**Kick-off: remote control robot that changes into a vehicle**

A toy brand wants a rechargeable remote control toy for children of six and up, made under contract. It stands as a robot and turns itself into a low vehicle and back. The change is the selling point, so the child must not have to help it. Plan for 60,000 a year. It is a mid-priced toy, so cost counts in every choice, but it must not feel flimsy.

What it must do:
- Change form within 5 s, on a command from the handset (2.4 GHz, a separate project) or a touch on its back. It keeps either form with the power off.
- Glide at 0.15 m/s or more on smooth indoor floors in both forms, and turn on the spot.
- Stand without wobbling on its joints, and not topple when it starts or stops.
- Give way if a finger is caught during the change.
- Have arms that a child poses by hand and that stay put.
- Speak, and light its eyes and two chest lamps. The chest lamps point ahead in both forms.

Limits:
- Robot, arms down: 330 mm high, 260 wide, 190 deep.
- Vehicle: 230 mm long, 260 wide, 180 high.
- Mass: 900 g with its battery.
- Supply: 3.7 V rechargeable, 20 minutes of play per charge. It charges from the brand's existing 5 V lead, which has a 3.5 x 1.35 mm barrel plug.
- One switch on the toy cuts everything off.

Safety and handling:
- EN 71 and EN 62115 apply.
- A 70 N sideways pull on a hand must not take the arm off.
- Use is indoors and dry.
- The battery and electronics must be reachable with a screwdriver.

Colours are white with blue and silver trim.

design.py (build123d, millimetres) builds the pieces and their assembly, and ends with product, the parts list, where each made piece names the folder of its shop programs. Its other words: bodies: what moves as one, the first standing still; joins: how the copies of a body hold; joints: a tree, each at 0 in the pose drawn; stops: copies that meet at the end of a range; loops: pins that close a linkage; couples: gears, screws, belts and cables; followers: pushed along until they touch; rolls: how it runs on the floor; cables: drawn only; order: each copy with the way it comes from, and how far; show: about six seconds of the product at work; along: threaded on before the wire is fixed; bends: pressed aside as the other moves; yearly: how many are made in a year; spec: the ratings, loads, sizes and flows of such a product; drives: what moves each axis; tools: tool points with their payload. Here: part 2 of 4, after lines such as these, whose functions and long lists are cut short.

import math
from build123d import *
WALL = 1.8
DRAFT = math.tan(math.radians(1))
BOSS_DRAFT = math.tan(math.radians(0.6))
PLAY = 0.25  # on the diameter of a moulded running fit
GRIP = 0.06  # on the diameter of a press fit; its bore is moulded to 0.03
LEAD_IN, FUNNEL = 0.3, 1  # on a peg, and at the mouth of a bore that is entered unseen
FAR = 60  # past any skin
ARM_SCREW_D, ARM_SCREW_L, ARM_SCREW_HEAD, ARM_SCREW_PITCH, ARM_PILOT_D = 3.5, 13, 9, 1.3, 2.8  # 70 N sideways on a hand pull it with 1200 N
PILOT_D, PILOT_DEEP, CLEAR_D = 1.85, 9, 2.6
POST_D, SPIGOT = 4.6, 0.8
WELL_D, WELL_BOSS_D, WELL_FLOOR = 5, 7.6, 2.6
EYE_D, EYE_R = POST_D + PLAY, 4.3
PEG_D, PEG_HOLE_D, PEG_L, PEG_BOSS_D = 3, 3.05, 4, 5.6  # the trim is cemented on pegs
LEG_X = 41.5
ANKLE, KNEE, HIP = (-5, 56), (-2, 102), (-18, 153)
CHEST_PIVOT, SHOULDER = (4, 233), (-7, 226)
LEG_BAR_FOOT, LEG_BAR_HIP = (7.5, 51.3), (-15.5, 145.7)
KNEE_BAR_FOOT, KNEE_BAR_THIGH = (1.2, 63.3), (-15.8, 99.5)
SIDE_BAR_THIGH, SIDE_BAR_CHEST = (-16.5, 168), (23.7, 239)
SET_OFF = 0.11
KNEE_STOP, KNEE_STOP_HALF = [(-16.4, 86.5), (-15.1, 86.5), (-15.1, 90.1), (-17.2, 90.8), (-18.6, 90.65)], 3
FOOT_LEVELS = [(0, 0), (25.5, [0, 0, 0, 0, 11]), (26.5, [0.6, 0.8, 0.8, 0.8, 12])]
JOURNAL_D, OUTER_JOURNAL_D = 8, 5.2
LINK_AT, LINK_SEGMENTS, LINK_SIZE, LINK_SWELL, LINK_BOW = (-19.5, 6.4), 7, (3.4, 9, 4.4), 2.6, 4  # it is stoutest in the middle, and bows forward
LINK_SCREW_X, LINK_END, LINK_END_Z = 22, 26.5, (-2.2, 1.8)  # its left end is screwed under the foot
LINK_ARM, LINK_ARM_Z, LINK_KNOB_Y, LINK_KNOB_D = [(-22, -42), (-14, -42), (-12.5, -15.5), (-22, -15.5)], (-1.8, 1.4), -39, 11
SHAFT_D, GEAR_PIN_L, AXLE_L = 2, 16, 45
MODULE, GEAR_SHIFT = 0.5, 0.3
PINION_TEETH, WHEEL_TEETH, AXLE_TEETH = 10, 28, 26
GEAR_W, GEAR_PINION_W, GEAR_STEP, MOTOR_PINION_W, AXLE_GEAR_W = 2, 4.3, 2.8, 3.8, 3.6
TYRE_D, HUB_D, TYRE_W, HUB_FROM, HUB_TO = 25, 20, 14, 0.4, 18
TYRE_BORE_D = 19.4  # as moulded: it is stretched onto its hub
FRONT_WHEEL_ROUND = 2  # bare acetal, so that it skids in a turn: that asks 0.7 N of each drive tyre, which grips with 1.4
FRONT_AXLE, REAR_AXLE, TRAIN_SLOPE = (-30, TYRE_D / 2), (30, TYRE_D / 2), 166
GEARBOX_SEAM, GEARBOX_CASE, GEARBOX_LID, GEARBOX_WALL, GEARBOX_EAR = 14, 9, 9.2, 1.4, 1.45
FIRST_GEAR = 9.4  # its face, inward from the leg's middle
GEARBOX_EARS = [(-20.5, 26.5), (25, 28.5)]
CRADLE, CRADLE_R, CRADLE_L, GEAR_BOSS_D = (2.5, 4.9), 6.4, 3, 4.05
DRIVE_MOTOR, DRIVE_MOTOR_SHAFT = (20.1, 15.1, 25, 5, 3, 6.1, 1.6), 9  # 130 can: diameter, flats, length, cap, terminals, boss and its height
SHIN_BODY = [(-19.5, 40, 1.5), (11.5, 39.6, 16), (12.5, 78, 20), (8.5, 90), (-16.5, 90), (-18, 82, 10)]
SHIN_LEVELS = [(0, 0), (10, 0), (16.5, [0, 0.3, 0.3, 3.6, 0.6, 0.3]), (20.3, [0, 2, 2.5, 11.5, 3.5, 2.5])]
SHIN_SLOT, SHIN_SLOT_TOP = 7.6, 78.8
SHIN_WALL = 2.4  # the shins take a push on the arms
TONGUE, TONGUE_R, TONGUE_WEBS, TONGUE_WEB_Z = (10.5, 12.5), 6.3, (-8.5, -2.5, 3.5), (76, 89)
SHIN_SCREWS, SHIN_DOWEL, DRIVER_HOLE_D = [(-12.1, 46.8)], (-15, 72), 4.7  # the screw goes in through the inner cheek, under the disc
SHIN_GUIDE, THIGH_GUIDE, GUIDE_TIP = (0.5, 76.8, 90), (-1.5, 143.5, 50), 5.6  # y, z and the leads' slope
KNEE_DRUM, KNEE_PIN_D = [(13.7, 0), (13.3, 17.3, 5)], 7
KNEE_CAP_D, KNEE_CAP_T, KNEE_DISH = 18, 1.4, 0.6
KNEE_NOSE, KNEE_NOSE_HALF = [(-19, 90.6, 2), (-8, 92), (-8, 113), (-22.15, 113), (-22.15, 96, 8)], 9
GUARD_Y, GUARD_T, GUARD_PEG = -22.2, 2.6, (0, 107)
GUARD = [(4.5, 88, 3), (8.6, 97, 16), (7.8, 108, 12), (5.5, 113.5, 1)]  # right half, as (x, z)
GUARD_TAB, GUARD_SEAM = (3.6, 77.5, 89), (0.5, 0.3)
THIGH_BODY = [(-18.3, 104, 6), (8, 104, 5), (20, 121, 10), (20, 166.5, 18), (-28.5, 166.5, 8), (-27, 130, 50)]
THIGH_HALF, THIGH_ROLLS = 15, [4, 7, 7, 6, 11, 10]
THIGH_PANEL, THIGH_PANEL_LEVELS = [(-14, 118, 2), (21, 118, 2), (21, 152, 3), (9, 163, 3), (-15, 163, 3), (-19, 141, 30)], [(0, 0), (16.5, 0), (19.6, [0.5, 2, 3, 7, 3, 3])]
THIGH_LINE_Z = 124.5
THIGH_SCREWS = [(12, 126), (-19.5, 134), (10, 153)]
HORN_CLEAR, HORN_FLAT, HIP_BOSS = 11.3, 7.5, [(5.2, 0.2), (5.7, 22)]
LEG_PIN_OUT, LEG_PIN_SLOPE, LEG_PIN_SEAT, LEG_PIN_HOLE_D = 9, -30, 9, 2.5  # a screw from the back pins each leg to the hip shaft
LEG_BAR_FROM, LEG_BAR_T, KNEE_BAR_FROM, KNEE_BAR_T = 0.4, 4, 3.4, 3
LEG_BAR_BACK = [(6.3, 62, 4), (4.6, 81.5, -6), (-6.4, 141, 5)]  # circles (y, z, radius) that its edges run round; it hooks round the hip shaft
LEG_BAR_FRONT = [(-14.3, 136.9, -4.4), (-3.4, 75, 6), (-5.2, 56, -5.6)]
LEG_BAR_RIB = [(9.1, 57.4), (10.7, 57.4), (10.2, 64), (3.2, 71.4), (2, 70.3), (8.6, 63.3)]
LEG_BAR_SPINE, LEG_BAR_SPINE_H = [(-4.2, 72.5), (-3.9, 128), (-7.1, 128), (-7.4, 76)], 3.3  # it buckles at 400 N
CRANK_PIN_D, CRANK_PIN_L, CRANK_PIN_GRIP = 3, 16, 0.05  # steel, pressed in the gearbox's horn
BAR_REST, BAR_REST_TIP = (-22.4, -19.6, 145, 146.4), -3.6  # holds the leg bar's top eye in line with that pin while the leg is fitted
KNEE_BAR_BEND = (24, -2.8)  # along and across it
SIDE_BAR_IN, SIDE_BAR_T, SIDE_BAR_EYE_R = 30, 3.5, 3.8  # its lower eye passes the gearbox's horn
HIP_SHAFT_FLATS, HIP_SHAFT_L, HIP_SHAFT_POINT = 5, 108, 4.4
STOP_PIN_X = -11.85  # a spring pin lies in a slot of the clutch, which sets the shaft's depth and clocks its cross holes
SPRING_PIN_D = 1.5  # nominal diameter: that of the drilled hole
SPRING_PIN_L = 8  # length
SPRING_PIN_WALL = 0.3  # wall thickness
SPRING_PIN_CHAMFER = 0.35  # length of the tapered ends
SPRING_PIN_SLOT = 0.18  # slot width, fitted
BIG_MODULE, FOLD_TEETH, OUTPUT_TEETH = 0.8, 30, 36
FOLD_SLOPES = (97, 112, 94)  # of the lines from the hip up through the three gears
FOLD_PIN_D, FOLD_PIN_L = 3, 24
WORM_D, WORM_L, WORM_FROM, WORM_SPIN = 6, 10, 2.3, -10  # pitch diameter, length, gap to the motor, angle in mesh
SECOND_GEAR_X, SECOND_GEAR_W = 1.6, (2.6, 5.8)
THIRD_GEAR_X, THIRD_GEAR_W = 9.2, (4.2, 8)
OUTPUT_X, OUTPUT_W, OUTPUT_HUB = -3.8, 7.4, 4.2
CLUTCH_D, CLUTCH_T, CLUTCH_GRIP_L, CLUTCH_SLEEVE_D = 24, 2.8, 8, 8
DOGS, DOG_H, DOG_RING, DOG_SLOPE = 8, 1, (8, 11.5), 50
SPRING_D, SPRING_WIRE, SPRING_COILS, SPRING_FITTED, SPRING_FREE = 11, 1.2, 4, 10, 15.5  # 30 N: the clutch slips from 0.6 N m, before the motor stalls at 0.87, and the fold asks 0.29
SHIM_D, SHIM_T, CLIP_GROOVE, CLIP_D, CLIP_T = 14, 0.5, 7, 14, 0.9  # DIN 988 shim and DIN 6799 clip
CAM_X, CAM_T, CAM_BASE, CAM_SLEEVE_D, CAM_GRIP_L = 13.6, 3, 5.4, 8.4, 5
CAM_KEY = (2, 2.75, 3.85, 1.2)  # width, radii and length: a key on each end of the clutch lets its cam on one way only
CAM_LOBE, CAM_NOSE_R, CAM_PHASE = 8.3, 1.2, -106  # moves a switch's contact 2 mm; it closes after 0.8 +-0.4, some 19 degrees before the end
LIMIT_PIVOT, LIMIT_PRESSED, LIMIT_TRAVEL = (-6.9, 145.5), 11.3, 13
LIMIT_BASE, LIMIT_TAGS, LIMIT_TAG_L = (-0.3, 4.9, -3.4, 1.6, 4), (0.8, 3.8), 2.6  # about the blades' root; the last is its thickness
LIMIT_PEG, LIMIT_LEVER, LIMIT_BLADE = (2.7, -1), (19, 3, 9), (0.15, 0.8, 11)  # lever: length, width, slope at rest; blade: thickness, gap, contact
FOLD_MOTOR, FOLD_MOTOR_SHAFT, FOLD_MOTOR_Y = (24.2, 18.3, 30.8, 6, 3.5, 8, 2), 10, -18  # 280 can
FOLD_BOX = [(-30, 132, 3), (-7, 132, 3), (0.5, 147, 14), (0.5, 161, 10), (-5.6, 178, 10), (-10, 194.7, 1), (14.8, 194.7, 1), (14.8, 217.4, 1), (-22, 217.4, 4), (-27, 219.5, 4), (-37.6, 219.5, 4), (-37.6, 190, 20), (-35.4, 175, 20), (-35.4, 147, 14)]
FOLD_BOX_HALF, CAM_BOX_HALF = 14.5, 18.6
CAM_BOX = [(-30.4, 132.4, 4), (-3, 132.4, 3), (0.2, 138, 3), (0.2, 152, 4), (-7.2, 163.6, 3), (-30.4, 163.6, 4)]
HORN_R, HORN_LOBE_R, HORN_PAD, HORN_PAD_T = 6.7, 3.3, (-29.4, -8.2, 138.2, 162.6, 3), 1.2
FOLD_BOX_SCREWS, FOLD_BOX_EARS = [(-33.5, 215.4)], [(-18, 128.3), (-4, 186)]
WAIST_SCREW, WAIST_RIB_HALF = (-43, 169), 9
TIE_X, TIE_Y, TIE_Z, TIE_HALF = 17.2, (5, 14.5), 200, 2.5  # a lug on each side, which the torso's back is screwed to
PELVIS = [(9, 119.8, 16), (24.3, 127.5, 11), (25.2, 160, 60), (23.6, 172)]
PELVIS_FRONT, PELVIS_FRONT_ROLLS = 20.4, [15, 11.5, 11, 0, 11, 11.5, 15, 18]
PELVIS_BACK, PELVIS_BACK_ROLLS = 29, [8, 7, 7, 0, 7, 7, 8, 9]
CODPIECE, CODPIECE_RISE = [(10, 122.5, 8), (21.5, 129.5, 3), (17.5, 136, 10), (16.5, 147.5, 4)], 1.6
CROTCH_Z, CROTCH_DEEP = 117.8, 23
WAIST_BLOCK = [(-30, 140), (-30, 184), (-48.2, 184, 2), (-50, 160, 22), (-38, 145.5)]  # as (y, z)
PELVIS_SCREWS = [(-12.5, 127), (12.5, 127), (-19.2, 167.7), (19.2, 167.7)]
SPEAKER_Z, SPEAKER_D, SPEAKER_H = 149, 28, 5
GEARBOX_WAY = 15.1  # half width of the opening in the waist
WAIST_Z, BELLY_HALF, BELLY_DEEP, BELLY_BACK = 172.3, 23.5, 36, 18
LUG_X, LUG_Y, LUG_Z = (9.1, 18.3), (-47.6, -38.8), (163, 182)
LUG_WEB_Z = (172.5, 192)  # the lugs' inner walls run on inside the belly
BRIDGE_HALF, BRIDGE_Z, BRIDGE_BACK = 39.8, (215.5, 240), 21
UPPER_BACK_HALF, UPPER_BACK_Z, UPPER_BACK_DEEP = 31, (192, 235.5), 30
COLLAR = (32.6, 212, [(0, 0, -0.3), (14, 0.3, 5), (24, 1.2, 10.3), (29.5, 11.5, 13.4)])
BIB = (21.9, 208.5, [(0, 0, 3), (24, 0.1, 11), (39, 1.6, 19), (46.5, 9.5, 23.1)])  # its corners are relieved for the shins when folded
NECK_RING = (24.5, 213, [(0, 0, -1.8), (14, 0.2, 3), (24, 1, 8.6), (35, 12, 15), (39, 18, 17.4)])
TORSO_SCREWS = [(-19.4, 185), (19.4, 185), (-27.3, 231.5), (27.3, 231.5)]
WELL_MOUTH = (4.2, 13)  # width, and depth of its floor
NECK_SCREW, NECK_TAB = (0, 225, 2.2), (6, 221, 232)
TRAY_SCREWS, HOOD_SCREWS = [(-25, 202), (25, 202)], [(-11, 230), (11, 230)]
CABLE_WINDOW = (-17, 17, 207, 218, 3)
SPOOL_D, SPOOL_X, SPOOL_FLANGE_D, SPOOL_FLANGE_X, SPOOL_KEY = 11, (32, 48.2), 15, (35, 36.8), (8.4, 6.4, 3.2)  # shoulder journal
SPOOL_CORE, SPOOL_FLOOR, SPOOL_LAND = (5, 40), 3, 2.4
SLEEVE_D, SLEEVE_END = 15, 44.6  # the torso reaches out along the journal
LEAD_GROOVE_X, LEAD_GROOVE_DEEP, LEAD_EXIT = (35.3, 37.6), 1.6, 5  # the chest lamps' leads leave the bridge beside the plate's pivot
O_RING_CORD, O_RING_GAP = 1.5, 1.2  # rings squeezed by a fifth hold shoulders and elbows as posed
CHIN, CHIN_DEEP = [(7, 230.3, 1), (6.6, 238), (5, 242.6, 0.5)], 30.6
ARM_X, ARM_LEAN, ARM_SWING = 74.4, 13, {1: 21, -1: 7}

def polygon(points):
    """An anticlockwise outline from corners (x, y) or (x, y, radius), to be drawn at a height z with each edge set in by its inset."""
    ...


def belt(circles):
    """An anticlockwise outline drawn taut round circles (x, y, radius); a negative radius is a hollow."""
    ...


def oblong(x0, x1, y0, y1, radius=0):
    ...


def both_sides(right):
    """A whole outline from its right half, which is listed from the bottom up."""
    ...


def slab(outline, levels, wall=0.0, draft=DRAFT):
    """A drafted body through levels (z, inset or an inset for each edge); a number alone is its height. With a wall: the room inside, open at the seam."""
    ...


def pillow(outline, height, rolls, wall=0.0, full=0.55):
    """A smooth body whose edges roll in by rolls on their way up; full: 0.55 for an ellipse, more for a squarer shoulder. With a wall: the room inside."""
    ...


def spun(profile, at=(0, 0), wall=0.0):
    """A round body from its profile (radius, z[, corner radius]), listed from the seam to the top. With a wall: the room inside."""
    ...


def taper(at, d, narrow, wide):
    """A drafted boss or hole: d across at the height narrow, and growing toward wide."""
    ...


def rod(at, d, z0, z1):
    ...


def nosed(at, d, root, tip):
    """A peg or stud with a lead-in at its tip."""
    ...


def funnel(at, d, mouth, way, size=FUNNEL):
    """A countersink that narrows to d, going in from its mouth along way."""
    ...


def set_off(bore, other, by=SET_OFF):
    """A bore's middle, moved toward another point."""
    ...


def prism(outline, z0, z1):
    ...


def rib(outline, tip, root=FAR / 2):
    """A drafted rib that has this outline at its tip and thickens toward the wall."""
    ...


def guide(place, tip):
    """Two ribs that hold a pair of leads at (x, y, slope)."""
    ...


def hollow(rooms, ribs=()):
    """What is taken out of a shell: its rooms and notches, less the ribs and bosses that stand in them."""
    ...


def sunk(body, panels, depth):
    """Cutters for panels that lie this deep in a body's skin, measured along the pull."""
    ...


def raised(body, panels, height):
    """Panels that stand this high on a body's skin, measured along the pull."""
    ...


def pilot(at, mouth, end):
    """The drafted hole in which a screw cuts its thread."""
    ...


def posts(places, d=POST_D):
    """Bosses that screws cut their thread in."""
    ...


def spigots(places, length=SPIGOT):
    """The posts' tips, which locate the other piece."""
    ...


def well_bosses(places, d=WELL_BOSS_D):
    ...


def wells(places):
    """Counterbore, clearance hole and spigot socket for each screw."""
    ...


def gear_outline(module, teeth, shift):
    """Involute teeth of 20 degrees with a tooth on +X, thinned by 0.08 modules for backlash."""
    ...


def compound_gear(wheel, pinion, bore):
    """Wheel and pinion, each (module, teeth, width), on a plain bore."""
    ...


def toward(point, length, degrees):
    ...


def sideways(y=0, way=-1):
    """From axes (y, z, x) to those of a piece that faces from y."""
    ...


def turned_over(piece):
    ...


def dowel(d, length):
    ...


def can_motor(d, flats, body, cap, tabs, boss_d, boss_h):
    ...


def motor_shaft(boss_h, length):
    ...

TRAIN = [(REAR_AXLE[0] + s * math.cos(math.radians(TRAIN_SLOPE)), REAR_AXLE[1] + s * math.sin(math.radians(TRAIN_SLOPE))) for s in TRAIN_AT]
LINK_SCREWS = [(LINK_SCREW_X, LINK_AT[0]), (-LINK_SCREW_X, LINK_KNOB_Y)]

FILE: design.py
def make_foot_link():
    half = LEG_X - FOOT_LEVELS[-1][0]
    long, wide, high = LINK_SIZE
    pitch = (2 * half - long - 1) / (LINK_SEGMENTS - 1)
    front, back = LINK_AT[0] - wide / 2, LINK_AT[0] + wide / 2
    edge = lambda y: [(-half - 1, y), (0, y - LINK_BOW), (half + 1, y)]
    with BuildPart() as link:
        add(prism(polygon(edge(front + 1.5) + edge(back - 1.5)[::-1]), -1.2, 1.2))
        add(prism(oblong(half + 0.3, LINK_END, front, back, 2), *LINK_END_Z))
        for k in range(LINK_SEGMENTS):
            x = pitch * (k - (LINK_SEGMENTS - 1) / 2)
            share = 1 - abs(x) / half
            rise, block = (high + LINK_SWELL * share) / 2, oblong(x - long / 2, x + long / 2, front - LINK_BOW * share, back - LINK_BOW * share, 1)
            add([slab(block, [(0, 0), (way * (rise - 0.6), 0), (way * rise, 0.6)]) for way in (1, -1)])
        add([prism(polygon(LINK_ARM), *LINK_ARM_Z), rod(LINK_SCREWS[1], LINK_KNOB_D, LINK_ARM_Z[0] - 1.1, LINK_END_Z[1])])
        add([rod(p, d, -3, top) for p in LINK_SCREWS for d, top in ((WELL_D, 0), (CLEAR_D, 3))], mode=Mode.SUBTRACT)
    return link.part


def cradle_corners(radius):
    along, wide = CRADLE
    return [(*toward(toward(TRAIN[0], a * along, TRAIN_SLOPE), b * wide, TRAIN_SLOPE + 90), radius) for a, b in ((-1, -1), (1, -1), (1, 1), (-1, 1))]


def gearbox_skin(height, wall=0.0):
    radius = MODULE * (AXLE_TEETH / 2 + 1 - GEAR_SHIFT) + 0.45 + GEARBOX_WALL
    return slab(belt([(*REAR_AXLE, radius), *cradle_corners(CRADLE_R + 0.3)[1:3]]), height, wall)


def gear_faces(k):
    """Where gear k of the foot's train starts and ends, inward from the leg's middle."""
    return FIRST_GEAR + k * GEAR_STEP, FIRST_GEAR + k * GEAR_STEP + GEAR_W + GEAR_PINION_W


def gearbox_half(lid):
    height = GEARBOX_LID if lid else GEARBOX_CASE
    tips = [gear_faces(k)[1] + 0.2 - GEARBOX_SEAM if lid else GEARBOX_SEAM - gear_faces(k)[0] + 0.2 for k in range(3)]
    anchors = [toward(TRAIN[0], 6, TRAIN_SLOPE), toward(TRAIN[3], 6, TRAIN_SLOPE - 90)]
    with BuildPart() as half:
        add([gearbox_skin(height), *(prism(belt([(*ear, 4), (*anchor, 4.5)]), 0, GEARBOX_EAR) for ear, anchor in zip(GEARBOX_EARS, anchors))])
        add(gearbox_skin(height, GEARBOX_WALL), mode=Mode.SUBTRACT)
        add([taper(at, GEAR_BOSS_D, tip, height - 0.5) for at, tip in zip([*TRAIN[1:], REAR_AXLE], tips + [tips[2] if lid else tips[0]])])
        if not lid:
            d, flats = DRIVE_MOTOR[:2]
            add(slab(belt(cradle_corners(CRADLE_R)), [(height, 0), (height + CRADLE_L, 0)], draft=BOSS_DRAFT))
            with BuildSketch(Plane.XY.offset(height)):
                with Locations(Location(TRAIN[0], TRAIN_SLOPE + 90)):
                    Circle((d - GRIP) / 2)
                    Rectangle(d, flats - GRIP, mode=Mode.INTERSECT)
            extrude(amount=CRADLE_L, mode=Mode.SUBTRACT)
            add(rod(TRAIN[0], DRIVE_MOTOR[5] + 0.1, 0, height), mode=Mode.SUBTRACT)
        add([taper(at, SHAFT_D + 0.04, GEAR_PIN_L / 2 + 0.1, -8) for at in TRAIN[1:]] + [rod(REAR_AXLE, SHAFT_D + 0.2, -8, FAR)], mode=Mode.SUBTRACT)
        add([rod(ear, POST_D + 0.1, -1, 3) for ear in GEARBOX_EARS], mode=Mode.SUBTRACT)
    return half.part


def make_left_gearbox_case():
    return gearbox_half(False)


def make_left_gearbox_lid():
    return turned_over(gearbox_half(True))


def make_right_gearbox_case():
    return turned_over(gearbox_half(False))


def make_right_gearbox_lid():
    return gearbox_half(True)


def pressed_gear(teeth, shift, width):
    with BuildPart() as gear:
        extrude(gear_outline(MODULE, teeth, shift), width, dir=(0, 0, 1))
        Cylinder((SHAFT_D - GRIP) / 2, FAR, mode=Mode.SUBTRACT)
    return gear.part


def make_motor_pinion():
    return pressed_gear(PINION_TEETH, GEAR_SHIFT, MOTOR_PINION_W)


def make_axle_gear():
    return pressed_gear(AXLE_TEETH, -GEAR_SHIFT, AXLE_GEAR_W)


def make_compound_gear():
    return compound_gear((MODULE, WHEEL_TEETH, GEAR_W), (MODULE, PINION_TEETH, GEAR_PINION_W), SHAFT_D)


def make_wheel_hub():
    """A rim on a web in its middle; the middle of its bore grips the axle."""
    half = (HUB_TO - HUB_FROM) / 2
    with BuildPart() as hub:
        for side in (1, -1):
            add([Rot(90 - 90 * side, 0, 0) * spun([(HUB_D / 2 + 0.15, 0), (HUB_D / 2, TYRE_W / 2)]), taper((0, 0), 5, side * half, 0)])
            add(taper((0, 0), HUB_D + 1.55, side, 0))  # keeps the tyre on
            add([taper((0, 0), HUB_D - 3.4, side * 0.9, side * half) - taper((0, 0), 5, side * half, 0), taper((0, 0), SHAFT_D + 0.1, side * half / 2, side * half)], mode=Mode.SUBTRACT)
        Cylinder((SHAFT_D - GRIP) / 2, FAR, mode=Mode.SUBTRACT)
    return hub.part


def make_front_wheel():
    """Like the hub, with a bare, rounded rim in place of the tyre."""
    half = (HUB_TO - HUB_FROM) / 2
    with BuildPart() as wheel:
        for side in (1, -1):
            add([Rot(90 - 90 * side, 0, 0) * spun([(TYRE_D / 2, 0), (TYRE_D / 2 - 0.15, TYRE_W / 2, FRONT_WHEEL_ROUND)]), taper((0, 0), 5, side * half, 0)])
            add([taper((0, 0), TYRE_D - 4.6, side * 0.9, side * half) - taper((0, 0), 5, side * half, 0), taper((0, 0), SHAFT_D + 0.1, side * half / 2, side * half)], mode=Mode.SUBTRACT)
        Cylinder((SHAFT_D - GRIP) / 2, FAR, mode=Mode.SUBTRACT)
    return wheel.part


def make_tyre():
    with BuildPart() as tyre:
        Cylinder(TYRE_D / 2, TYRE_W)
        fillet(tyre.edges().filter_by(GeomType.CIRCLE), 0.8)
        Cylinder(TYRE_BORE_D / 2, TYRE_W, mode=Mode.SUBTRACT)
        Cylinder(TYRE_BORE_D / 2 + 0.8, 2, mode=Mode.SUBTRACT)
    return tyre.part


def make_axle():
    """Knurled under the gear and under the hub."""
    return dowel(SHAFT_D, AXLE_L)


def make_front_axle():
    """Knurled under the wheel."""
    return dowel(SHAFT_D, AXLE_L)


def make_gear_pin():
    return dowel(SHAFT_D, GEAR_PIN_L)


def make_drive_motor():
    return can_motor(*DRIVE_MOTOR)


def make_drive_motor_shaft():
    return motor_shaft(DRIVE_MOTOR[6], DRIVE_MOTOR_SHAFT)


def shin_skin(wall=0.0):
    return [slab(polygon(SHIN_BODY), SHIN_LEVELS, wall)]


def shin_notches():
    """The slot for the bars at the back and bottom, and their way up between the tongues."""
    return [slab(oblong(-14.5, 16, 36, SHIN_SLOT_TOP), [(-1, 0), (SHIN_SLOT, 0)]), slab(polygon([(-15, 84), (6.6, 84), (6.6, 111), (-15, 111)]), [(-1, 0), (TONGUE[0] - 2, 0), (TONGUE[0], [0, 1.6, 0, 2.6])])]


def shin_half(inner):
    journal = JOURNAL_D if inner else OUTER_JOURNAL_D
    ribs = [taper(ANKLE, journal + 4, 15, FAR), taper(SHIN_DOWEL, 4.4, 0, FAR), *(well_bosses if inner else posts)(SHIN_SCREWS)]
    for y, z in SHIN_SCREWS:  # webs tie the screw's boss to the front wall, the bottom and the ankle's ring
        web = 2.6 if inner else 0.9
        ribs += [rib(oblong(SHIN_BODY[0][0], y - 1.5, z - web, z + web), 0.3), rib(oblong(y - 0.55, y + 0.55, SHIN_BODY[0][1], z - 1.5), SHIN_SLOT + 0.5)]
        ribs += [rib(belt([(y, z, 0.8), (*ANKLE, 0.8)]), 15.4)]
    ribs += [rib(oblong(y - 0.55, y + 0.55, *TONGUE_WEB_Z), TONGUE[0] + 0.1) for y in TONGUE_WEBS]
    ribs += guide(SHIN_GUIDE, GUIDE_TIP) * inner
    relief = shin_skin(WALL - 0.3)[0] & slab(oblong(5, 16, 70, 92), [(-1, 0), (SHIN_SLOT - 0.2, 0)])  # the leg bar swings past here
    with BuildPart() as half:
        add(shin_skin())
        add(slab(belt([(KNEE[0] - 0.5, 85, TONGUE_R + 1.7), (*KNEE, TONGUE_R)]), TONGUE[1]))
        add(hollow(shin_skin(SHIN_WALL) + shin_notches() + [relief], ribs), mode=Mode.SUBTRACT)
        add(prism(polygon(KNEE_STOP), 0, KNEE_STOP_HALF))
        if inner:
            add([*wells(SHIN_SCREWS), rod(SHIN_DOWEL, 2.1, -1, 2.9)], mode=Mode.SUBTRACT)
        else:
            add([*spigots(SHIN_SCREWS), nosed(SHIN_DOWEL, 2, 0, -2.5)])
        add([taper(set_off(ANKLE, KNEE), journal + 0.3 + PLAY, 14, FAR), rod(set_off(KNEE, ANKLE), KNEE_PIN_D + 0.04 + PLAY, 1, FAR)], mode=Mode.SUBTRACT)
    return half.part


def make_left_outer_shin():
    return shin_half(False)


def make_left_inner_shin():
    return turned_over(shin_half(True))


def make_right_outer_shin():
    return turned_over(shin_half(False))


def make_right_inner_shin():
    return shin_half(True)


EAR_FROM = LEG_X - SIDE_BAR_IN + 0.3


def thigh_skin(inner, wall=0.0):
    skin = [pillow(polygon(THIGH_BODY), THIGH_HALF, THIGH_ROLLS, wall, 0.6), spun(KNEE_DRUM, KNEE, wall), slab(polygon(KNEE_NOSE), [(0, 0), (KNEE_NOSE_HALF - 1, 0), (KNEE_NOSE_HALF, 1)], wall)]
    return skin if inner else skin + [slab(polygon(THIGH_PANEL), THIGH_PANEL_LEVELS, wall)]


def thigh_notches(inner):
    """The mouth under the knee, the guard's peg hole, and room for the side bar's eye or the knee bar."""
    mouth = slab(polygon([(-17, 84), (11, 84), (11.5, 97.5), (-9, 97.5), (-11, 94.5), (-17, 94)]), [(-1, 0), (TONGUE[1] + 0.3, 0)])
    peg = Plane.YZ * rod((GUARD_PEG[1], 0), PEG_D + 0.1, GUARD_Y - 1, GUARD_Y + 4)
    eye = slab(oblong(HIP[0] - HORN_FLAT - 0.4, 2, 159.5, 174), [(-1, 0), (EAR_FROM, 0)])
    return [mouth, peg, eye if inner else slab(oblong(-17.4, -7, 86, 96), [(-1, 0), (KNEE_BAR_FROM + KNEE_BAR_T + 0.4, 0)])]


def horn_window(low=6):
    """Where the gearbox's horn swings in the inner half."""
    flat = rib(oblong(HIP[0] - HORN_FLAT, HIP[0] + 15, HIP[1] - 15, HIP[1] + 15), low)
    return (taper(HIP, 2 * HORN_CLEAR, low, FAR) & flat) + taper(HIP, 2 * HORN_CLEAR + 0.3, low + 2.2, FAR)


def hexagon(flats, at=(0, 0)):
    return polygon([toward(at, flats / math.sqrt(3), 60 * k) for k in range(6)])


LEG_PIN_AXIS = Plane((*HIP, LEG_PIN_OUT), x_dir=(0, 0, 1), z_dir=(*toward((0, 0), 1, LEG_PIN_SLOPE), 0))


def leg_pin_way():
    """The pinning screw's pilot, and its way in through the back wall."""
    return LEG_PIN_AXIS * spun([(PILOT_D / 2 - 0.08, 1), (PILOT_D / 2, LEG_PIN_SEAT), (1.2, LEG_PIN_SEAT + 5), (WELL_D / 2, LEG_PIN_SEAT + 5.5), (WELL_D / 2, 2 * FAR)])


def thigh_half(inner):
    screws = THIGH_SCREWS + [KNEE_BAR_THIGH]
    dish = KNEE_DRUM[-1][1] - KNEE_DISH
    ribs = [taper(KNEE, KNEE_PIN_D, TONGUE[0], FAR), taper(KNEE, KNEE_PIN_D + 3, TONGUE[1] + 0.3, FAR)]
    if inner:
        ribs += well_bosses(screws) + guide(THIGH_GUIDE, GUIDE_TIP)
    else:
        ribs += [*posts(screws), taper(KNEE_BAR_THIGH, 7, KNEE_BAR_FROM + KNEE_BAR_T + 0.3, FAR), spun(HIP_BOSS, HIP)]
        ribs += [Pos(*HIP) * Rot(0, 0, LEG_PIN_SLOPE) * rib(oblong(3, LEG_PIN_SEAT - 0.05, -2.4, 2.4), LEG_PIN_OUT - 2.4), rib(oblong(-30, *BAR_REST[1:]), 0)]
    with BuildPart() as half:
        add(thigh_skin(inner))
        if inner:
            add(slab(belt([(SIDE_BAR_THIGH[0] + 6, 158, 8), (*SIDE_BAR_THIGH, 4.4)]), THIGH_HALF - 0.3))  # ear for the side bar
        else:
            add(sunk(thigh_skin(inner)[-1], [oblong(-15, 19, THIGH_LINE_Z, THIGH_LINE_Z + 0.7)], 0.4), mode=Mode.SUBTRACT)
        add(hollow(thigh_skin(inner, WALL) + thigh_notches(inner), ribs), mode=Mode.SUBTRACT)
        add(rod(KNEE, KNEE_CAP_D + 0.2, dish, FAR), mode=Mode.SUBTRACT)
        if inner:
            add(nosed(SIDE_BAR_THIGH, POST_D, EAR_FROM, EAR_FROM - SIDE_BAR_T - 0.6))
            add([*wells(screws), horn_window(), pilot(SIDE_BAR_THIGH, EAR_FROM - SIDE_BAR_T - 1, THIGH_HALF), taper(KNEE, PEG_D, dish - 1.2, 1)], mode=Mode.SUBTRACT)
        else:
            add([*spigots(screws), slab(oblong(*BAR_REST), BAR_REST_TIP, draft=BOSS_DRAFT)])
            shaft_end = HIP_SHAFT_L / 2 - LEG_X
            add([rod(KNEE, PEG_HOLE_D, dish - 3, FAR), taper(KNEE, PEG_HOLE_D + 0.2, dish - 3, 1), funnel(HIP, HIP_SHAFT_FLATS, HIP_BOSS[0][1], 1), leg_pin_way()], mode=Mode.SUBTRACT)
            add([prism(hexagon(HIP_SHAFT_FLATS - GRIP, HIP), shaft_end - 4.5, shaft_end), rib(hexagon(HIP_SHAFT_FLATS + 0.02, HIP), shaft_end - 4.5, -1)], mode=Mode.SUBTRACT)
    return half.part


def make_left_outer_thigh():
    return thigh_half(False)


def make_left_inner_thigh():
    return turned_over(thigh_half(True))


def make_right_outer_thigh():
    return turned_over(thigh_half(False))


def make_right_inner_thigh():
    return thigh_half(True)


def make_knee_cap():
    with BuildPart() as cap:
        Cylinder(KNEE_CAP_D / 2, KNEE_CAP_T, align=(Align.CENTER, Align.CENTER, Align.MIN))
        with Locations((0, 0, KNEE_CAP_T)):
            Cone(KNEE_CAP_D / 2 - 1.6, KNEE_CAP_D / 2 - 0.8, 0.4, mode=Mode.SUBTRACT)
        add(nosed((0, 0), PEG_D, 0, -PEG_L - 1))
    return cap.part


def make_knee_guard():
    half, low, high = GUARD_TAB
    with BuildPart() as guard:
        add(slab(polygon(both_sides(GUARD)), [(0, 0), (GUARD_T - 1, 0), (GUARD_T, 1)]))
        add(slab(oblong(-half, half, low, high + 1, 0.8), [(0, 0), (1.4, 0.4)]))
        add(prism(oblong(-GUARD_SEAM[0] / 2, GUARD_SEAM[0] / 2, low, 2 * FAR), GUARD_T - GUARD_SEAM[1], GUARD_T), mode=Mode.SUBTRACT)
        add(nosed(GUARD_PEG, PEG_D, 0, -3.5))
    return guard.part


def leg_bar():
    """Ties the pelvis to the foot; its rib closes the slot at the back of the shin."""
    edge = [(*LEG_BAR_FOOT, EYE_R), *LEG_BAR_BACK, (*LEG_BAR_HIP, EYE_R - 0.4), *LEG_BAR_FRONT]
    middle = LEG_BAR_FROM + LEG_BAR_T / 2
    with BuildPart() as bar:
        add([slab(belt(edge), [(0, 0), (side * LEG_BAR_T / 2, 0)]) for side in (1, -1)])
        add([slab(polygon(LEG_BAR_RIB), [(0, 0), (middle + side * (SHIN_SLOT - 0.6), 0)], draft=BOSS_DRAFT) for side in (1, -1)])
        add(slab(polygon(LEG_BAR_SPINE), [(LEG_BAR_T / 2 - 0.1, 0), (LEG_BAR_T / 2 + LEG_BAR_SPINE_H, [0, 4, 0, 4])]))
        low, top = set_off(LEG_BAR_FOOT, LEG_BAR_HIP, -SET_OFF), set_off(LEG_BAR_HIP, LEG_BAR_FOOT, -SET_OFF)
        add([rod(low, EYE_D, -5, 5), rod(top, CRANK_PIN_D + PLAY, -5, 5), funnel(top, CRANK_PIN_D + PLAY, -LEG_BAR_T / 2, 1)], mode=Mode.SUBTRACT)
    return bar.part


def make_left_leg_bar():
    return leg_bar()


def make_right_leg_bar():
    return turned_over(leg_bar())


def make_crank_pin():
    return dowel(CRANK_PIN_D, CRANK_PIN_L)


def make_knee_bar():
    eyes = [(0, 0), (math.dist(KNEE_BAR_FOOT, KNEE_BAR_THIGH), 0)]
    with BuildPart() as bar:
        with BuildSketch():
            for eye in eyes:
                SlotCenterPoint((Vector(eye) + Vector(KNEE_BAR_BEND)) / 2, eye, 4.8)
            with Locations(*eyes):
                Circle(EYE_R - 0.3)
            with Locations(set_off(*eyes), set_off(*eyes[::-1], SET_OFF / 2)):  # the thigh's post is drafted, and leaves half the play
                Circle(EYE_D / 2, mode=Mode.SUBTRACT)
        extrude(amount=KNEE_BAR_T)
    return bar.part


THIRD_GEAR = toward(HIP, BIG_MODULE * (PINION_TEETH + OUTPUT_TEETH) / 2, FOLD_SLOPES[0])
SECOND_GEAR = toward(THIRD_GEAR, BIG_MODULE * (PINION_TEETH + FOLD_TEETH) / 2, FOLD_SLOPES[1])
WORM_WHEEL = toward(SECOND_GEAR, MODULE * (PINION_TEETH + FOLD_TEETH) / 2, FOLD_SLOPES[2])
WORM_Z = WORM_WHEEL[1] + MODULE * (WHEEL_TEETH / 2 - GEAR_SHIFT) + WORM_D / 2
HORN_END = LEG_X - LEG_BAR_FROM - LEG_BAR_T - 0.3
CLIP_SEAT = OUTPUT_HUB + SPRING_FITTED + SHIM_T  # from the clutch's face


def fold_box_skin(wall=0.0):
    bevel = [0] * (len(FOLD_BOX) - 4) + [3] * 4
    return [slab(polygon(FOLD_BOX), [(0, 0), (FOLD_BOX_HALF - 3, 0), (FOLD_BOX_HALF, bevel)], wall), slab(polygon(CAM_BOX), CAM_BOX_HALF, wall)]


def along_motor(d, y0, y1):
    return Plane.YZ * rod((WORM_Z, 0), d, y0, y1)


def fold_box_notches():
    """For the motor's terminals."""
    return [slab(oblong(11, 17, WORM_Z - 4.4, WORM_Z + 4.4), [(-1, 0), (9.6, 0)])]


def horn_bore(wider=0.0, end=HORN_END + 0.1):
    return taper(set_off(HIP, LEG_BAR_FOOT, -SET_OFF), CAM_SLEEVE_D + PLAY + wider, end, CAM_BOX_HALF - WALL - 0.1)


def tie_pilot():
    """From behind, into the lug for the torso."""
    return Plane.YZ * pilot((TIE_Z, TIE_X), TIE_Y[1] + 0.2, TIE_Y[0] + 1.5)

def on_limit(y, z):
    """A place on a limit switch, from its blades' root."""
    return LIMIT_PIVOT[0] + y, LIMIT_PIVOT[1] + z


CRANK_PIN_X = LEG_X - 0.1 - CRANK_PIN_L
LIMIT_TAG_Z = on_limit(0, LIMIT_BASE[2] - LIMIT_TAG_L + 0.7)[1]


def fold_box_half(left):
    stops = (GEAR_W / 2 + GEAR_PINION_W, SECOND_GEAR_X + sum(SECOND_GEAR_W), THIRD_GEAR_X) if left else (GEAR_W / 2, GEAR_W / 2, sum(THIRD_GEAR_W) - THIRD_GEAR_X)
    shafts = [(WORM_WHEEL, SHAFT_D, GEAR_PIN_L), (SECOND_GEAR, FOLD_PIN_D, FOLD_PIN_L), (THIRD_GEAR, FOLD_PIN_D, FOLD_PIN_L)]
    cradles = [rib(oblong(y, y + 1.3, WORM_Z - 12, WORM_Z + 12), 6) - along_motor(FOLD_MOTOR[0] + 0.1, y - 1, y + 3) for y in (FOLD_MOTOR_Y + 4, FOLD_MOTOR_Y + 20)]
    bulkhead = rib(oblong(FOLD_MOTOR_Y - 1.5, FOLD_MOTOR_Y - 0.2, WORM_Z - 6, WORM_Z + 12), 0) - along_motor(FOLD_MOTOR[5] + 0.1, FOLD_MOTOR_Y - 3, FOLD_MOTOR_Y + 1)
    ribs = [*cradles, bulkhead, *(taper(at, d + 2.1, stop + 0.2, FAR) for (at, d, _), stop in zip(shafts, stops)), *(posts if left else well_bosses)(FOLD_BOX_SCREWS)]
    ears = [slab(belt([(*ear, WELL_BOSS_D / 2), (*toward(ear, 5, way), 3.5)]), WELL_FLOOR) for ear, way in zip(FOLD_BOX_EARS, (90, 190))]
    with BuildPart() as half:
        add(fold_box_skin() + ears)
        add(slab(belt([(*WAIST_SCREW, 2.5), (WAIST_SCREW[0] + 8, WAIST_SCREW[1], 2.5)]), WAIST_RIB_HALF - WALL - 0.05))
        add(rib(belt([(*HIP, HORN_R - 0.2), (*LEG_BAR_HIP, HORN_LOBE_R - 0.2)]), HORN_END, CAM_BOX_HALF - 0.5))
        add(slab(oblong(*HORN_PAD), [(CAM_BOX_HALF - 0.5, 0), (CAM_BOX_HALF + HORN_PAD_T, 0)]))  # spreads the leg bar's pull on the horn
        add(rib(oblong(*TIE_Y, TIE_Z - TIE_HALF, TIE_Z + TIE_HALF), TIE_X + TIE_HALF, FOLD_BOX_HALF - 0.5))
        if left:
            add([taper(ear, POST_D + 0.6, 6, 1) for ear in FOLD_BOX_EARS] + spigots(FOLD_BOX_EARS))
        add(hollow(fold_box_skin(WALL) + fold_box_notches(), ribs), mode=Mode.SUBTRACT)
        add(nosed(on_limit(*LIMIT_PEG), 2, CAM_BOX_HALF - WALL + 0.1, CAM_BOX_HALF - WALL - 3.5))
        add(prism(oblong(*(on_limit(y, 0)[0] for y in (1, LIMIT_BASE[1])), *(on_limit(0, LIMIT_BASE[3] + z)[1] for z in (0.05, 1.2))), CAM_BOX_HALF - WALL - 2.5, CAM_BOX_HALF - 1))  # keeps the switch from turning
        add(spigots(FOLD_BOX_SCREWS) if left else wells(FOLD_BOX_SCREWS + FOLD_BOX_EARS), mode=Mode.ADD if left else Mode.SUBTRACT)
        add([taper(at, d + 0.03, length / 2 + 0.2, 0) for at, d, length in shafts] + [horn_bore(), pilot(WAIST_SCREW, WAIST_RIB_HALF - WALL, -1)], mode=Mode.SUBTRACT)
        add([tie_pilot(), rod(LEG_BAR_HIP, CRANK_PIN_D - CRANK_PIN_GRIP, CRANK_PIN_X, FAR), funnel(LEG_BAR_HIP, CRANK_PIN_D - CRANK_PIN_GRIP, HORN_END, -1, LEAD_IN)], mode=Mode.SUBTRACT)
        add(prism(oblong(*(on_limit(y, 0)[0] for y in (LIMIT_TAGS[0] - 1, LIMIT_TAGS[1] + 0.9)), LIMIT_TAG_Z - 1.4, LIMIT_TAG_Z + 1.4), FOLD_BOX_HALF, FAR), mode=Mode.SUBTRACT)  # the switch's leads
        if left:
            add([pilot(ear, -SPIGOT, 7) for ear in FOLD_BOX_EARS], mode=Mode.SUBTRACT)
    return half.part


def make_left_fold_box():
    return fold_box_half(True)


def make_right_fold_box():
    return turned_over(fold_box_half(False))


def make_worm():
    lead, tip, root = math.pi * MODULE, WORM_D / 2 + MODULE, WORM_D / 2 - 1.25 * MODULE
    gap = lambda radius: lead / 4 + 0.06 + (radius - WORM_D / 2) * math.tan(math.radians(20))
    section = Plane.XZ * Face(polygon([(root, -gap(root)), (tip + 0.1, -gap(tip + 0.1)), (tip + 0.1, gap(tip + 0.1)), (root, gap(root))])([0], 0))
    turn = Solid.sweep(section, Wire([Edge.make_helix(lead, lead, WORM_D / 2)]), is_frenet=True)
    with BuildPart() as worm:
        add(rod((0, 0), 2 * tip, 0, WORM_L))
        for k in range(1, round(WORM_L / lead) + 2):
            add(Pos(0, 0, (k - 0.3) * lead) * turn, mode=Mode.SUBTRACT)
        add(rod((0, 0), SHAFT_D - GRIP, 0, FOLD_MOTOR_SHAFT - WORM_FROM + 0.3), mode=Mode.SUBTRACT)
    return worm.part


def make_second_gear():
    with BuildPart() as gear:
        add(compound_gear((MODULE, FOLD_TEETH, SECOND_GEAR_W[0]), (BIG_MODULE, PINION_TEETH, SECOND_GEAR_W[1]), FOLD_PIN_D))
        with BuildSketch():
            Circle(FOLD_PIN_D / 2 + 1)
            Circle(FOLD_PIN_D / 2 + 0.1, mode=Mode.SUBTRACT)
        extrude(amount=-SECOND_GEAR_X - GEAR_W / 2)  # a hub past the worm wheel
    return gear.part


def make_third_gear():
    return compound_gear((BIG_MODULE, FOLD_TEETH, THIRD_GEAR_W[0]), (BIG_MODULE, PINION_TEETH, THIRD_GEAR_W[1]), FOLD_PIN_D)


def dogs(extra):
    """The clutch's ramps; under an overload the output gear rides up them against the spring."""
    inner, outer = DOG_RING
    ramp = slab(oblong(inner - extra, outer + extra, -1.7, 1.7), [(0, 0), (DOG_H + extra, [(DOG_H + extra) / math.tan(math.radians(DOG_SLOPE)), 0] * 2)], draft=0)
    return [Rot(0, 0, 360 * k / DOGS) * ramp for k in range(DOGS)]


def make_output_gear():
    with BuildPart() as gear:
        extrude(gear_outline(BIG_MODULE, OUTPUT_TEETH, -GEAR_SHIFT), OUTPUT_W, dir=(0, 0, 1))
        add(taper((0, 0), 22.5, 3, OUTPUT_W), mode=Mode.SUBTRACT)
        add(rod((0, 0), SPRING_D + 1, 2, OUTPUT_HUB))
        add([*dogs(0.15), rod((0, 0), CLUTCH_SLEEVE_D + 2 * BOSS_DRAFT * CLIP_SEAT + PLAY, 0, FAR)], mode=Mode.SUBTRACT)
    return gear.part


def cam_key(start, end, more=0.0):
    wide, inner, outer, _ = CAM_KEY
    return prism(oblong(-wide / 2 - more, wide / 2 + more, inner - 10 * more, outer + more), start, end)


def make_clutch():
    """Fast on the hip shaft between the cams. Gear, spring, shim and clip sit on its sleeve, so the spring's force stays in it."""
    hub, tip = -CAM_X - OUTPUT_X, CAM_X - OUTPUT_X
    with BuildPart() as clutch:
        Cylinder(CLUTCH_D / 2, CLUTCH_T, align=(Align.CENTER, Align.CENTER, Align.MAX))
        add([*dogs(0), taper((0, 0), 10, hub, -1), taper((0, 0), CLUTCH_SLEEVE_D, CLIP_SEAT, 0)])
        add([rod((0, 0), CLIP_GROOVE, CLIP_SEAT, tip), rod((0, 0), CLUTCH_SLEEVE_D, CLIP_SEAT + CLIP_T + 0.04, tip)])
        add([prism(hexagon(HIP_SHAFT_FLATS - GRIP), -CLUTCH_GRIP_L, 0), rib(hexagon(HIP_SHAFT_FLATS + 0.02), 0, tip)], mode=Mode.SUBTRACT)
        add(slab(hexagon(HIP_SHAFT_FLATS + 0.4), [(hub, 0), (-CLUTCH_GRIP_L, (0.4 + GRIP) / 2)], draft=0), mode=Mode.SUBTRACT)  # lead-in
        add(Rot(0, 0, LEG_PIN_SLOPE) * prism(oblong(-6, 6, -SPRING_PIN_D / 2 - 0.05, SPRING_PIN_D / 2 + 0.05), hub, STOP_PIN_X + SPRING_PIN_D / 2 - OUTPUT_X), mode=Mode.SUBTRACT)
        add([cam_key(tip, tip + CAM_KEY[3]), Rot(0, 0, 180) * cam_key(hub - CAM_KEY[3], hub)])
    return clutch.part


def make_shim():
    with BuildPart() as shim:
        with BuildSketch():
            Circle(SHIM_D / 2)
            Circle(CLUTCH_SLEEVE_D / 2 + 0.03, mode=Mode.SUBTRACT)
        extrude(amount=SHIM_T)
    return shim.part


def make_clip():
    with BuildPart() as clip:
        with BuildSketch():
            Circle(CLIP_D / 2)
            Circle(CLIP_GROOVE / 2, mode=Mode.SUBTRACT)
            Rectangle(CLIP_D, 0.84 * CLIP_GROOVE, align=(Align.MIN, Align.CENTER), mode=Mode.SUBTRACT)
        extrude(amount=CLIP_T)
    return clip.part


def make_clutch_spring():
    with BuildPart() as spring:
        with BuildSketch():
            Circle(SPRING_D / 2)
            Circle(SPRING_D / 2 - SPRING_WIRE, mode=Mode.SUBTRACT)
        extrude(amount=SPRING_FITTED)
    return spring.part


def make_hip_cam():
    """Works a limit switch, and its sleeve is the hip shaft's journal."""
    length = HORN_END - CAM_X
    with BuildPart() as cam:
        add(prism(belt([(0, 0, CAM_BASE), (*toward((0, 0), CAM_LOBE - CAM_NOSE_R, CAM_PHASE), CAM_NOSE_R)]), 0, CAM_T))
        add(taper((0, 0), CAM_SLEEVE_D, length, 1))
        add([prism(hexagon(HIP_SHAFT_FLATS - GRIP), length - CAM_GRIP_L, length), rib(hexagon(HIP_SHAFT_FLATS + 0.02), length - CAM_GRIP_L, 0)], mode=Mode.SUBTRACT)
        add([funnel((0, 0), HIP_SHAFT_FLATS + 0.4, 0, 1, 0.6), cam_key(0, CAM_KEY[3] + 0.3, 0.08)], mode=Mode.SUBTRACT)
    return cam.part


HIP_SHAFT_HOLES = [(-LEG_X - LEG_PIN_OUT, LEG_PIN_HOLE_D), (STOP_PIN_X, SPRING_PIN_D), (LEG_X + LEG_PIN_OUT, LEG_PIN_HOLE_D)]


def make_hip_shaft():
    end, point = HIP_SHAFT_L / 2, HIP_SHAFT_POINT / 2
    with BuildPart() as shaft:
        with BuildSketch():
            RegularPolygon(HIP_SHAFT_FLATS / 2, 6, major_radius=False)
        extrude(amount=end, both=True)
        add(spun([(point, -end), (point + FUNNEL, FUNNEL - end), (point + FUNNEL, end - FUNNEL), (point, end)]), mode=Mode.INTERSECT)
        add([Plane((0, 0, z), z_dir=LEG_PIN_AXIS.z_dir) * rod((0, 0), d, -HIP_SHAFT_FLATS, HIP_SHAFT_FLATS) for z, d in HIP_SHAFT_HOLES], mode=Mode.SUBTRACT)
    return shaft.part


def make_spring_pin_pin():
    with BuildPart() as pin:
        with Locations((0, 0, -SPRING_PIN_L / 2)):
            Cylinder(SPRING_PIN_D / 2, SPRING_PIN_L)
            chamfer(pin.edges().filter_by(GeomType.CIRCLE), SPRING_PIN_CHAMFER, 0.5 * SPRING_PIN_WALL)
            Cylinder(SPRING_PIN_D / 2 - SPRING_PIN_WALL, SPRING_PIN_L, mode=Mode.SUBTRACT)
        with Locations((0, -SPRING_PIN_D / 2, -SPRING_PIN_L / 2)):
            Box(SPRING_PIN_SLOT, SPRING_PIN_D, SPRING_PIN_L, mode=Mode.SUBTRACT)
    return pin.part


def make_fold_pin():
    return dowel(FOLD_PIN_D, FOLD_PIN_L)


def make_fold_motor():
    return can_motor(*FOLD_MOTOR)


def make_fold_motor_shaft():
    return motor_shaft(FOLD_MOTOR[6], FOLD_MOTOR_SHAFT)


def make_limit_switch():
    """The base of a leaf switch, with a solder tag for each blade."""
    *outline, thick = LIMIT_BASE
    with BuildPart() as base:
        add(prism(oblong(*outline), -thick / 2, thick / 2))
        with Locations(*[(y, outline[2] - LIMIT_TAG_L / 2, 0) for y in LIMIT_TAGS]):
            Box(0.3, LIMIT_TAG_L, 1.6)
        add([rod(LIMIT_PEG, 2.05, -thick, thick), rod((0, 0), 1.3, -1.6, 1.6), prism(oblong(-1, 0, -1.5, 0.5), -1.6, 1.6)], mode=Mode.SUBTRACT)
    return base.part


def make_limit_lever():
    """The long blade closes on the short one, and both then bend on."""
    (long, wide, _), (thick, gap, contact) = LIMIT_LEVER, LIMIT_BLADE
    with BuildPart() as lever:
        Cylinder(0.6, wide)
        add([prism(oblong(*blade), -wide / 2, wide / 2) for blade in ((-long, 0, -thick, 0), (-contact - 1, -0.5, -gap - 2 * thick, -gap - thick), (-0.9, -0.4, -gap - thick, 0))])
    return lever.part


def pelvis_skin(front, wall=0.0):
    outline, crotch = polygon(both_sides(PELVIS)), oblong(-WAIST_RIB_HALF, WAIST_RIB_HALF, CROTCH_Z, 158, 1.5)
    if not front:
        return [pillow(outline, PELVIS_BACK, PELVIS_BACK_ROLLS, wall, 0.7), pillow(crotch, PELVIS_BACK - 3, [9, 0, 0, 0], wall, 0.7)]
    barrel = sideways(HIP[0]) * Solid.extrude(Face(polygon(WAIST_BLOCK)([wall], -FAR)), (0, 0, 2 * FAR))
    block = slab(oblong(-WAIST_RIB_HALF - 0.1, WAIST_RIB_HALF + 0.1, 130, WAIST_BLOCK[1][1] - 0.1), [(17, 0), (40, 0)], wall, BOSS_DRAFT) & barrel
    return [pillow(outline, PELVIS_FRONT, PELVIS_FRONT_ROLLS, wall, 0.66), pillow(crotch, CROTCH_DEEP, [21, 0, 0, 0], wall, 0.64), block]


def pelvis_notches(front):
    """For the gearbox's horns and its way up through the waist; in front also for the belly."""
    horns = Plane.YZ * prism(polygon([(HIP[1] - 11.5, -1), (HIP[1] + HORN_R + 0.6, -1), (HIP[1] + HORN_R + 0.3, HORN_R + 0.6, 6), (HIP[1] - 11.2, HORN_R + 0.6, 4)]), -30, 30)
    top = PELVIS[-1][1]
    if not front:
        return [horns, slab(oblong(-GEARBOX_WAY, GEARBOX_WAY, top - 4, top + 2), [(-1, 0), (19, 0)])]
    way = slab(oblong(-GEARBOX_WAY, GEARBOX_WAY, top - 4, top + 2), [(-1, 0), (14.8, 0), (17.9, [0, 2.9, 0, 2.9])])
    belly = slab(oblong(-11, 11, top - 0.4, WAIST_BLOCK[1][1] + 2), [(-1, 0), (HIP[0] - SHOULDER[0] + BELLY_DEEP + 0.3, 0)])
    return [horns, way, belly]


def waist_holes(seam_y, d, start, end):
    """For the two screws across the waist."""
    return [Plane.YZ * rod((WAIST_SCREW[1], seam_y - WAIST_SCREW[0]), d, side * start, side * end) for side in (1, -1)]


def make_pelvis_front():
    body = pelvis_skin(True)
    ties = [rib(oblong(x - 2, x + 2, z + 1.3, z + 6), 0.4) for x, z in PELVIS_SCREWS[2:]]
    with BuildPart() as shell:
        add(body + raised(body[0], [polygon(both_sides(CODPIECE))], CODPIECE_RISE))
        add(hollow(pelvis_skin(True, WALL) + pelvis_notches(True), posts(PELVIS_SCREWS) + ties), mode=Mode.SUBTRACT)
        add(spigots(PELVIS_SCREWS))
        add(waist_holes(HIP[0], CLEAR_D, 5, 10), mode=Mode.SUBTRACT)
    return shell.part


def make_pelvis_back():
    floor = PELVIS_BACK - WALL
    ring = taper((0, SPEAKER_Z), SPEAKER_D + 2.6, floor - 3, FAR) - rod((0, SPEAKER_Z), SPEAKER_D + 0.2, 0, floor - 1) - rod((0, SPEAKER_Z), SPEAKER_D - 4, 0, FAR)
    with BuildPart() as shell:
        add(pelvis_skin(False))
        add(hollow(pelvis_skin(False, WALL) + pelvis_notches(False), [ring, *well_bosses(PELVIS_SCREWS)]), mode=Mode.SUBTRACT)
        add(wells(PELVIS_SCREWS), mode=Mode.SUBTRACT)
        add([rod(toward((0, SPEAKER_Z), radius, 360 * k / count), 2.6, floor - 1, FAR) for radius, count in ((0, 1), (4.8, 6), (9.6, 12)) for k in range(count)], mode=Mode.SUBTRACT)  # grille
    return shell.part


def make_speaker():
    with BuildPart() as speaker:
        add(spun([(6.3, -SPEAKER_H), (6.8, 0.5 - SPEAKER_H), (6.8, -3.1), (11.4, -3.1), (11.7, -1.1), (SPEAKER_D / 2, -1.1), (SPEAKER_D / 2, 0)]))
        add(spun([(4.8, -1.8), (12, -0.4), (12, 0.1)]), mode=Mode.SUBTRACT)  # cone
        with Locations((0, 9, -3.4)):
            Box(5, 3.4, 0.8)  # terminals
    return speaker.part


def stepped(half, bottom, levels, wall):
    top = levels[0][2]
    return slab(oblong(-half, half, bottom, BRIDGE_Z[1] - top, 2.5), [(z, [0, side, drop - top, side]) for z, side, drop in levels], wall)


def front_bridge(wall=0.0):
    return slab(oblong(-BRIDGE_HALF, BRIDGE_HALF, *BRIDGE_Z, 1), [(0, 0), (2, 0), (10.3, [4, 0, 9, 0])], wall)


def lead_grooves(wall=0.0):
    """Over the bridge's top and down its slope; with a wall: their floors, in the room."""
    under, more = Pos(0, -LEAD_GROOVE_DEEP + 0.3 * bool(wall), -0.3) * front_bridge(wall), 0.9 * bool(wall)
    spans = [sorted((side * (LEAD_GROOVE_X[0] - more), side * (LEAD_GROOVE_X[1] + more))) for side in (1, -1)]
    return [prism(oblong(*span, SHOULDER[1] + 5 - wall, 245), 0, 12) - under for span in spans]


def torso_skin(front, wall=0.0):
    belly = oblong(-BELLY_HALF, BELLY_HALF, WAIST_Z, 224, 1)
    if front:
        return [pillow(belly, BELLY_DEEP, [0, 10, 3, 10], wall, 0.78), front_bridge(wall), *(stepped(*shape, wall) for shape in (COLLAR, BIB, NECK_RING))]
    bridge = slab(oblong(-BRIDGE_HALF, BRIDGE_HALF, *BRIDGE_Z, 1), BRIDGE_BACK, wall) - slab(oblong(-33.2 - wall, 33.2 + wall, UPPER_BACK_Z[1] - wall, 250), [(7.5 - wall, 0), (FAR, 0)], draft=-DRAFT)
    chest = slab(oblong(-UPPER_BACK_HALF, UPPER_BACK_HALF, UPPER_BACK_Z[0], UPPER_BACK_Z[1] - 0.2, 2), UPPER_BACK_DEEP, wall)
    return [pillow(belly, BELLY_BACK, [0, 6, 0, 6], wall, 0.78), bridge, chest]


def torso_notches(front):
    """For the gearbox, the jaw and the chest lamps' leads."""
    half, deep = (LUG_X[1] + 0.5, SHOULDER[0] - LUG_Y[1]) if front else (GEARBOX_WAY, 13)
    way = slab(oblong(-half, half, LUG_Z[0] - 2, WAIST_Z + 4), [(-1, 0), (deep, 0)], draft=BOSS_DRAFT)
    if front:
        return [way, helmet_skin(True, -0.4)[0], slab(oblong(-7.7, 7.7, CHIN[0][1] - 0.9, 245), [(-1, 0), (CHIN_DEEP, 0)])]
    exits = [slab(oblong(*sorted(side * x for x in LEAD_GROOVE_X), BRIDGE_Z[1] - 3, 245), [(-1, 0), (LEAD_EXIT, 0)]) for side in (1, -1)]
    return [way, helmet_skin(False, -0.4)[0], *exits]


def shoulder_bores():
    return [Plane.YZ * rod((SHOULDER[1], 0), SPOOL_D + PLAY, side * 31.5, side * (SLEEVE_END + 0.5)) for side in (1, -1)]


def shoulder_sleeves():
    sleeves = [Plane.YZ * rod((SHOULDER[1], 0), SLEEVE_D, side * (BRIDGE_HALF - 1), side * SLEEVE_END) for side in (1, -1)]
    return [sleeve & slab(oblong(-SLEEVE_END, SLEEVE_END, 200, 250), 20) for sleeve in sleeves]


def shoulder_ribs():
    """They bear on the spools' flanges, and so keep the friction rings squeezed."""
    face = SPOOL_FLANGE_X[0] - BOSS_DRAFT * SPOOL_FLANGE_D / 2
    return [rib(oblong(*sorted((side * (face - SPOOL_LAND), side * face)), 210, 245), 0) for side in (1, -1)]


def lugs(wall=0.0):
    """The torso's two hollow ears beside the pelvis's barrel."""
    deep, rear = (SHOULDER[0] - y for y in LUG_Y)
    rear -= 3 * bool(wall)
    return [slab(oblong(*sorted(side * x for x in LUG_X), *LUG_Z), [(rear, 0), (deep - 2.5, 0), (deep, [2.5, 0, 0, 0])], wall, BOSS_DRAFT) for side in (1, -1)]


def well_mouths(more=0.0):
    """The belly's two counterbores open to its sides, where the wall would thin out to nothing."""
    half, deep = WELL_MOUTH[0] / 2 + more, WELL_MOUTH[1] - more
    return [rib(oblong(*sorted((x, 1.4 * x)), z - half, z + half), deep, FAR) for x, z in TORSO_SCREWS[:2]]


def make_torso_front():
    gussets = [Pos(*NECK_SCREW[:2]) * Rot(0, 0, 45 + 90 * k) * rib(oblong(1.6, 3.6, -0.5, 0.5), NECK_SCREW[2], FAR) for k in range(4)]  # seat of the helmet's tab
    braces = [rib(oblong(*sorted((side * 1.5, side * (COLLAR[0] - 1.4))), NECK_SCREW[1] - 0.5, NECK_SCREW[1] + 0.5), NECK_SCREW[2] + 1, FAR) for side in (1, -1)]  # the collar is the fold's stop
    braces += [rib(oblong(*sorted((side * (LUG_X[0] + 0.3), side * (LUG_X[0] + 2.1))), *LUG_WEB_Z), SHOULDER[0] - LUG_Y[1] + 0.3, FAR) for side in (1, -1)]
    braces += [rib(oblong(-LUG_X[0] - 1, LUG_X[0] + 1, WAIST_Z + 1, WAIST_Z + 3.6), SHOULDER[0] - LUG_Y[1] + 0.6, FAR)]
    with BuildPart() as shell:
        add(torso_skin(True) + lugs() + shoulder_sleeves())
        add(hollow(torso_skin(True, WALL) + lugs(WALL) + torso_notches(True), [*well_bosses(TORSO_SCREWS), *posts([NECK_SCREW]), *gussets, *braces, *shoulder_ribs(), *lead_grooves(WALL)]), mode=Mode.SUBTRACT)
        add(lead_grooves(), mode=Mode.SUBTRACT)
        add(spigots([NECK_SCREW], 2 * NECK_SCREW[2] + SPIGOT))
        add(wells(TORSO_SCREWS) + well_mouths() + shoulder_bores() + waist_holes(SHOULDER[0], CLEAR_D, 9, 13) + waist_holes(SHOULDER[0], WELL_D, 13, 20), mode=Mode.SUBTRACT)
    return shell.part


def chest_pilots():
    return [Plane.YZ * pilot((CHEST_PIVOT[1], CHEST_PIVOT[0] - SHOULDER[0]), side * (BRIDGE_HALF + 0.5), side * 32) for side in (1, -1)]


TIE_SCREWS = [(side * TIE_X, TIE_Z, TIE_Y[1] + 0.1 - SHOULDER[0]) for side in (1, -1)]


def make_torso_back():
    pivot_deep = CHEST_PIVOT[0] - SHOULDER[0]
    notches = [slab(oblong(*sorted((side * 30, side * 36)), BRIDGE_Z[1] - 4.6, BRIDGE_Z[1] - 1), [(-1, 0), (LEAD_EXIT, 0)]) for side in (1, -1)]  # for the leads
    ribs = [*posts(TORSO_SCREWS), *well_bosses([NECK_SCREW, *TIE_SCREWS]), *(land - notches for land in shoulder_ribs()), *(taper(p, POST_D, UPPER_BACK_DEEP - 8, FAR) for p in TRAY_SCREWS + HOOD_SCREWS)]
    ribs += [rib(oblong(side * 36.5 - 2.5, side * 36.5 + 2.5, CHEST_PIVOT[1] - 2, CHEST_PIVOT[1] + 2), pivot_deep - 2.4) for side in (1, -1)]
    with BuildPart() as shell:
        add(torso_skin(False) + shoulder_sleeves())
        add(hollow(torso_skin(False, WALL) + torso_notches(False), ribs), mode=Mode.SUBTRACT)
        add(spigots(TORSO_SCREWS))
        add(wells([NECK_SCREW]) + shoulder_bores() + chest_pilots(), mode=Mode.SUBTRACT)
        add([hole for p in TIE_SCREWS for hole in (rod(p, CLEAR_D, p[2], FAR), taper(p, WELL_D, p[2] + WALL, FAR))], mode=Mode.SUBTRACT)
        add([pilot(p, UPPER_BACK_DEEP, UPPER_BACK_DEEP - 7) for p in TRAY_SCREWS + HOOD_SCREWS] + [prism(oblong(*CABLE_WINDOW), UPPER_BACK_DEEP - 3, FAR)], mode=Mode.SUBTRACT)
    return shell.part


def spool_key(root, tip, more=0.0):
    """A wedge that the screw draws into the arm."""
    long, wide, _ = SPOOL_KEY
    flank = abs(tip - root) * math.tan(math.radians(ARM_LEAN + 1))
    return slab(oblong(-long / 2 - more, long / 2 + more, -wide / 2 - more, wide / 2 + more), [(root, 0), (tip, [flank, 0.1] * 2)], draft=0)


def make_shoulder_spool():
    (start, end), deep = SPOOL_X, SPOOL_KEY[2]
    with BuildPart() as spool:
        add([taper((0, 0), SPOOL_D - 0.2, end, SPOOL_FLANGE_X[1]), rod((0, 0), SPOOL_FLANGE_D, *SPOOL_FLANGE_X), rod((0, 0), SPOOL_D, start, SPOOL_FLANGE_X[0])])
        add(spool_key(end, end + deep))
        add([taper((0, 0), *SPOOL_CORE, start), taper((0, 0), ARM_PILOT_D - 0.12, SPOOL_CORE[1], end + deep)], mode=Mode.SUBTRACT)
    return spool.part


def o_ring(bore):
    with BuildPart() as ring:
        Torus((bore + O_RING_CORD) / 2, O_RING_CORD / 2)
    return ring.part


def make_shoulder_ring():
    return o_ring(SPOOL_D)
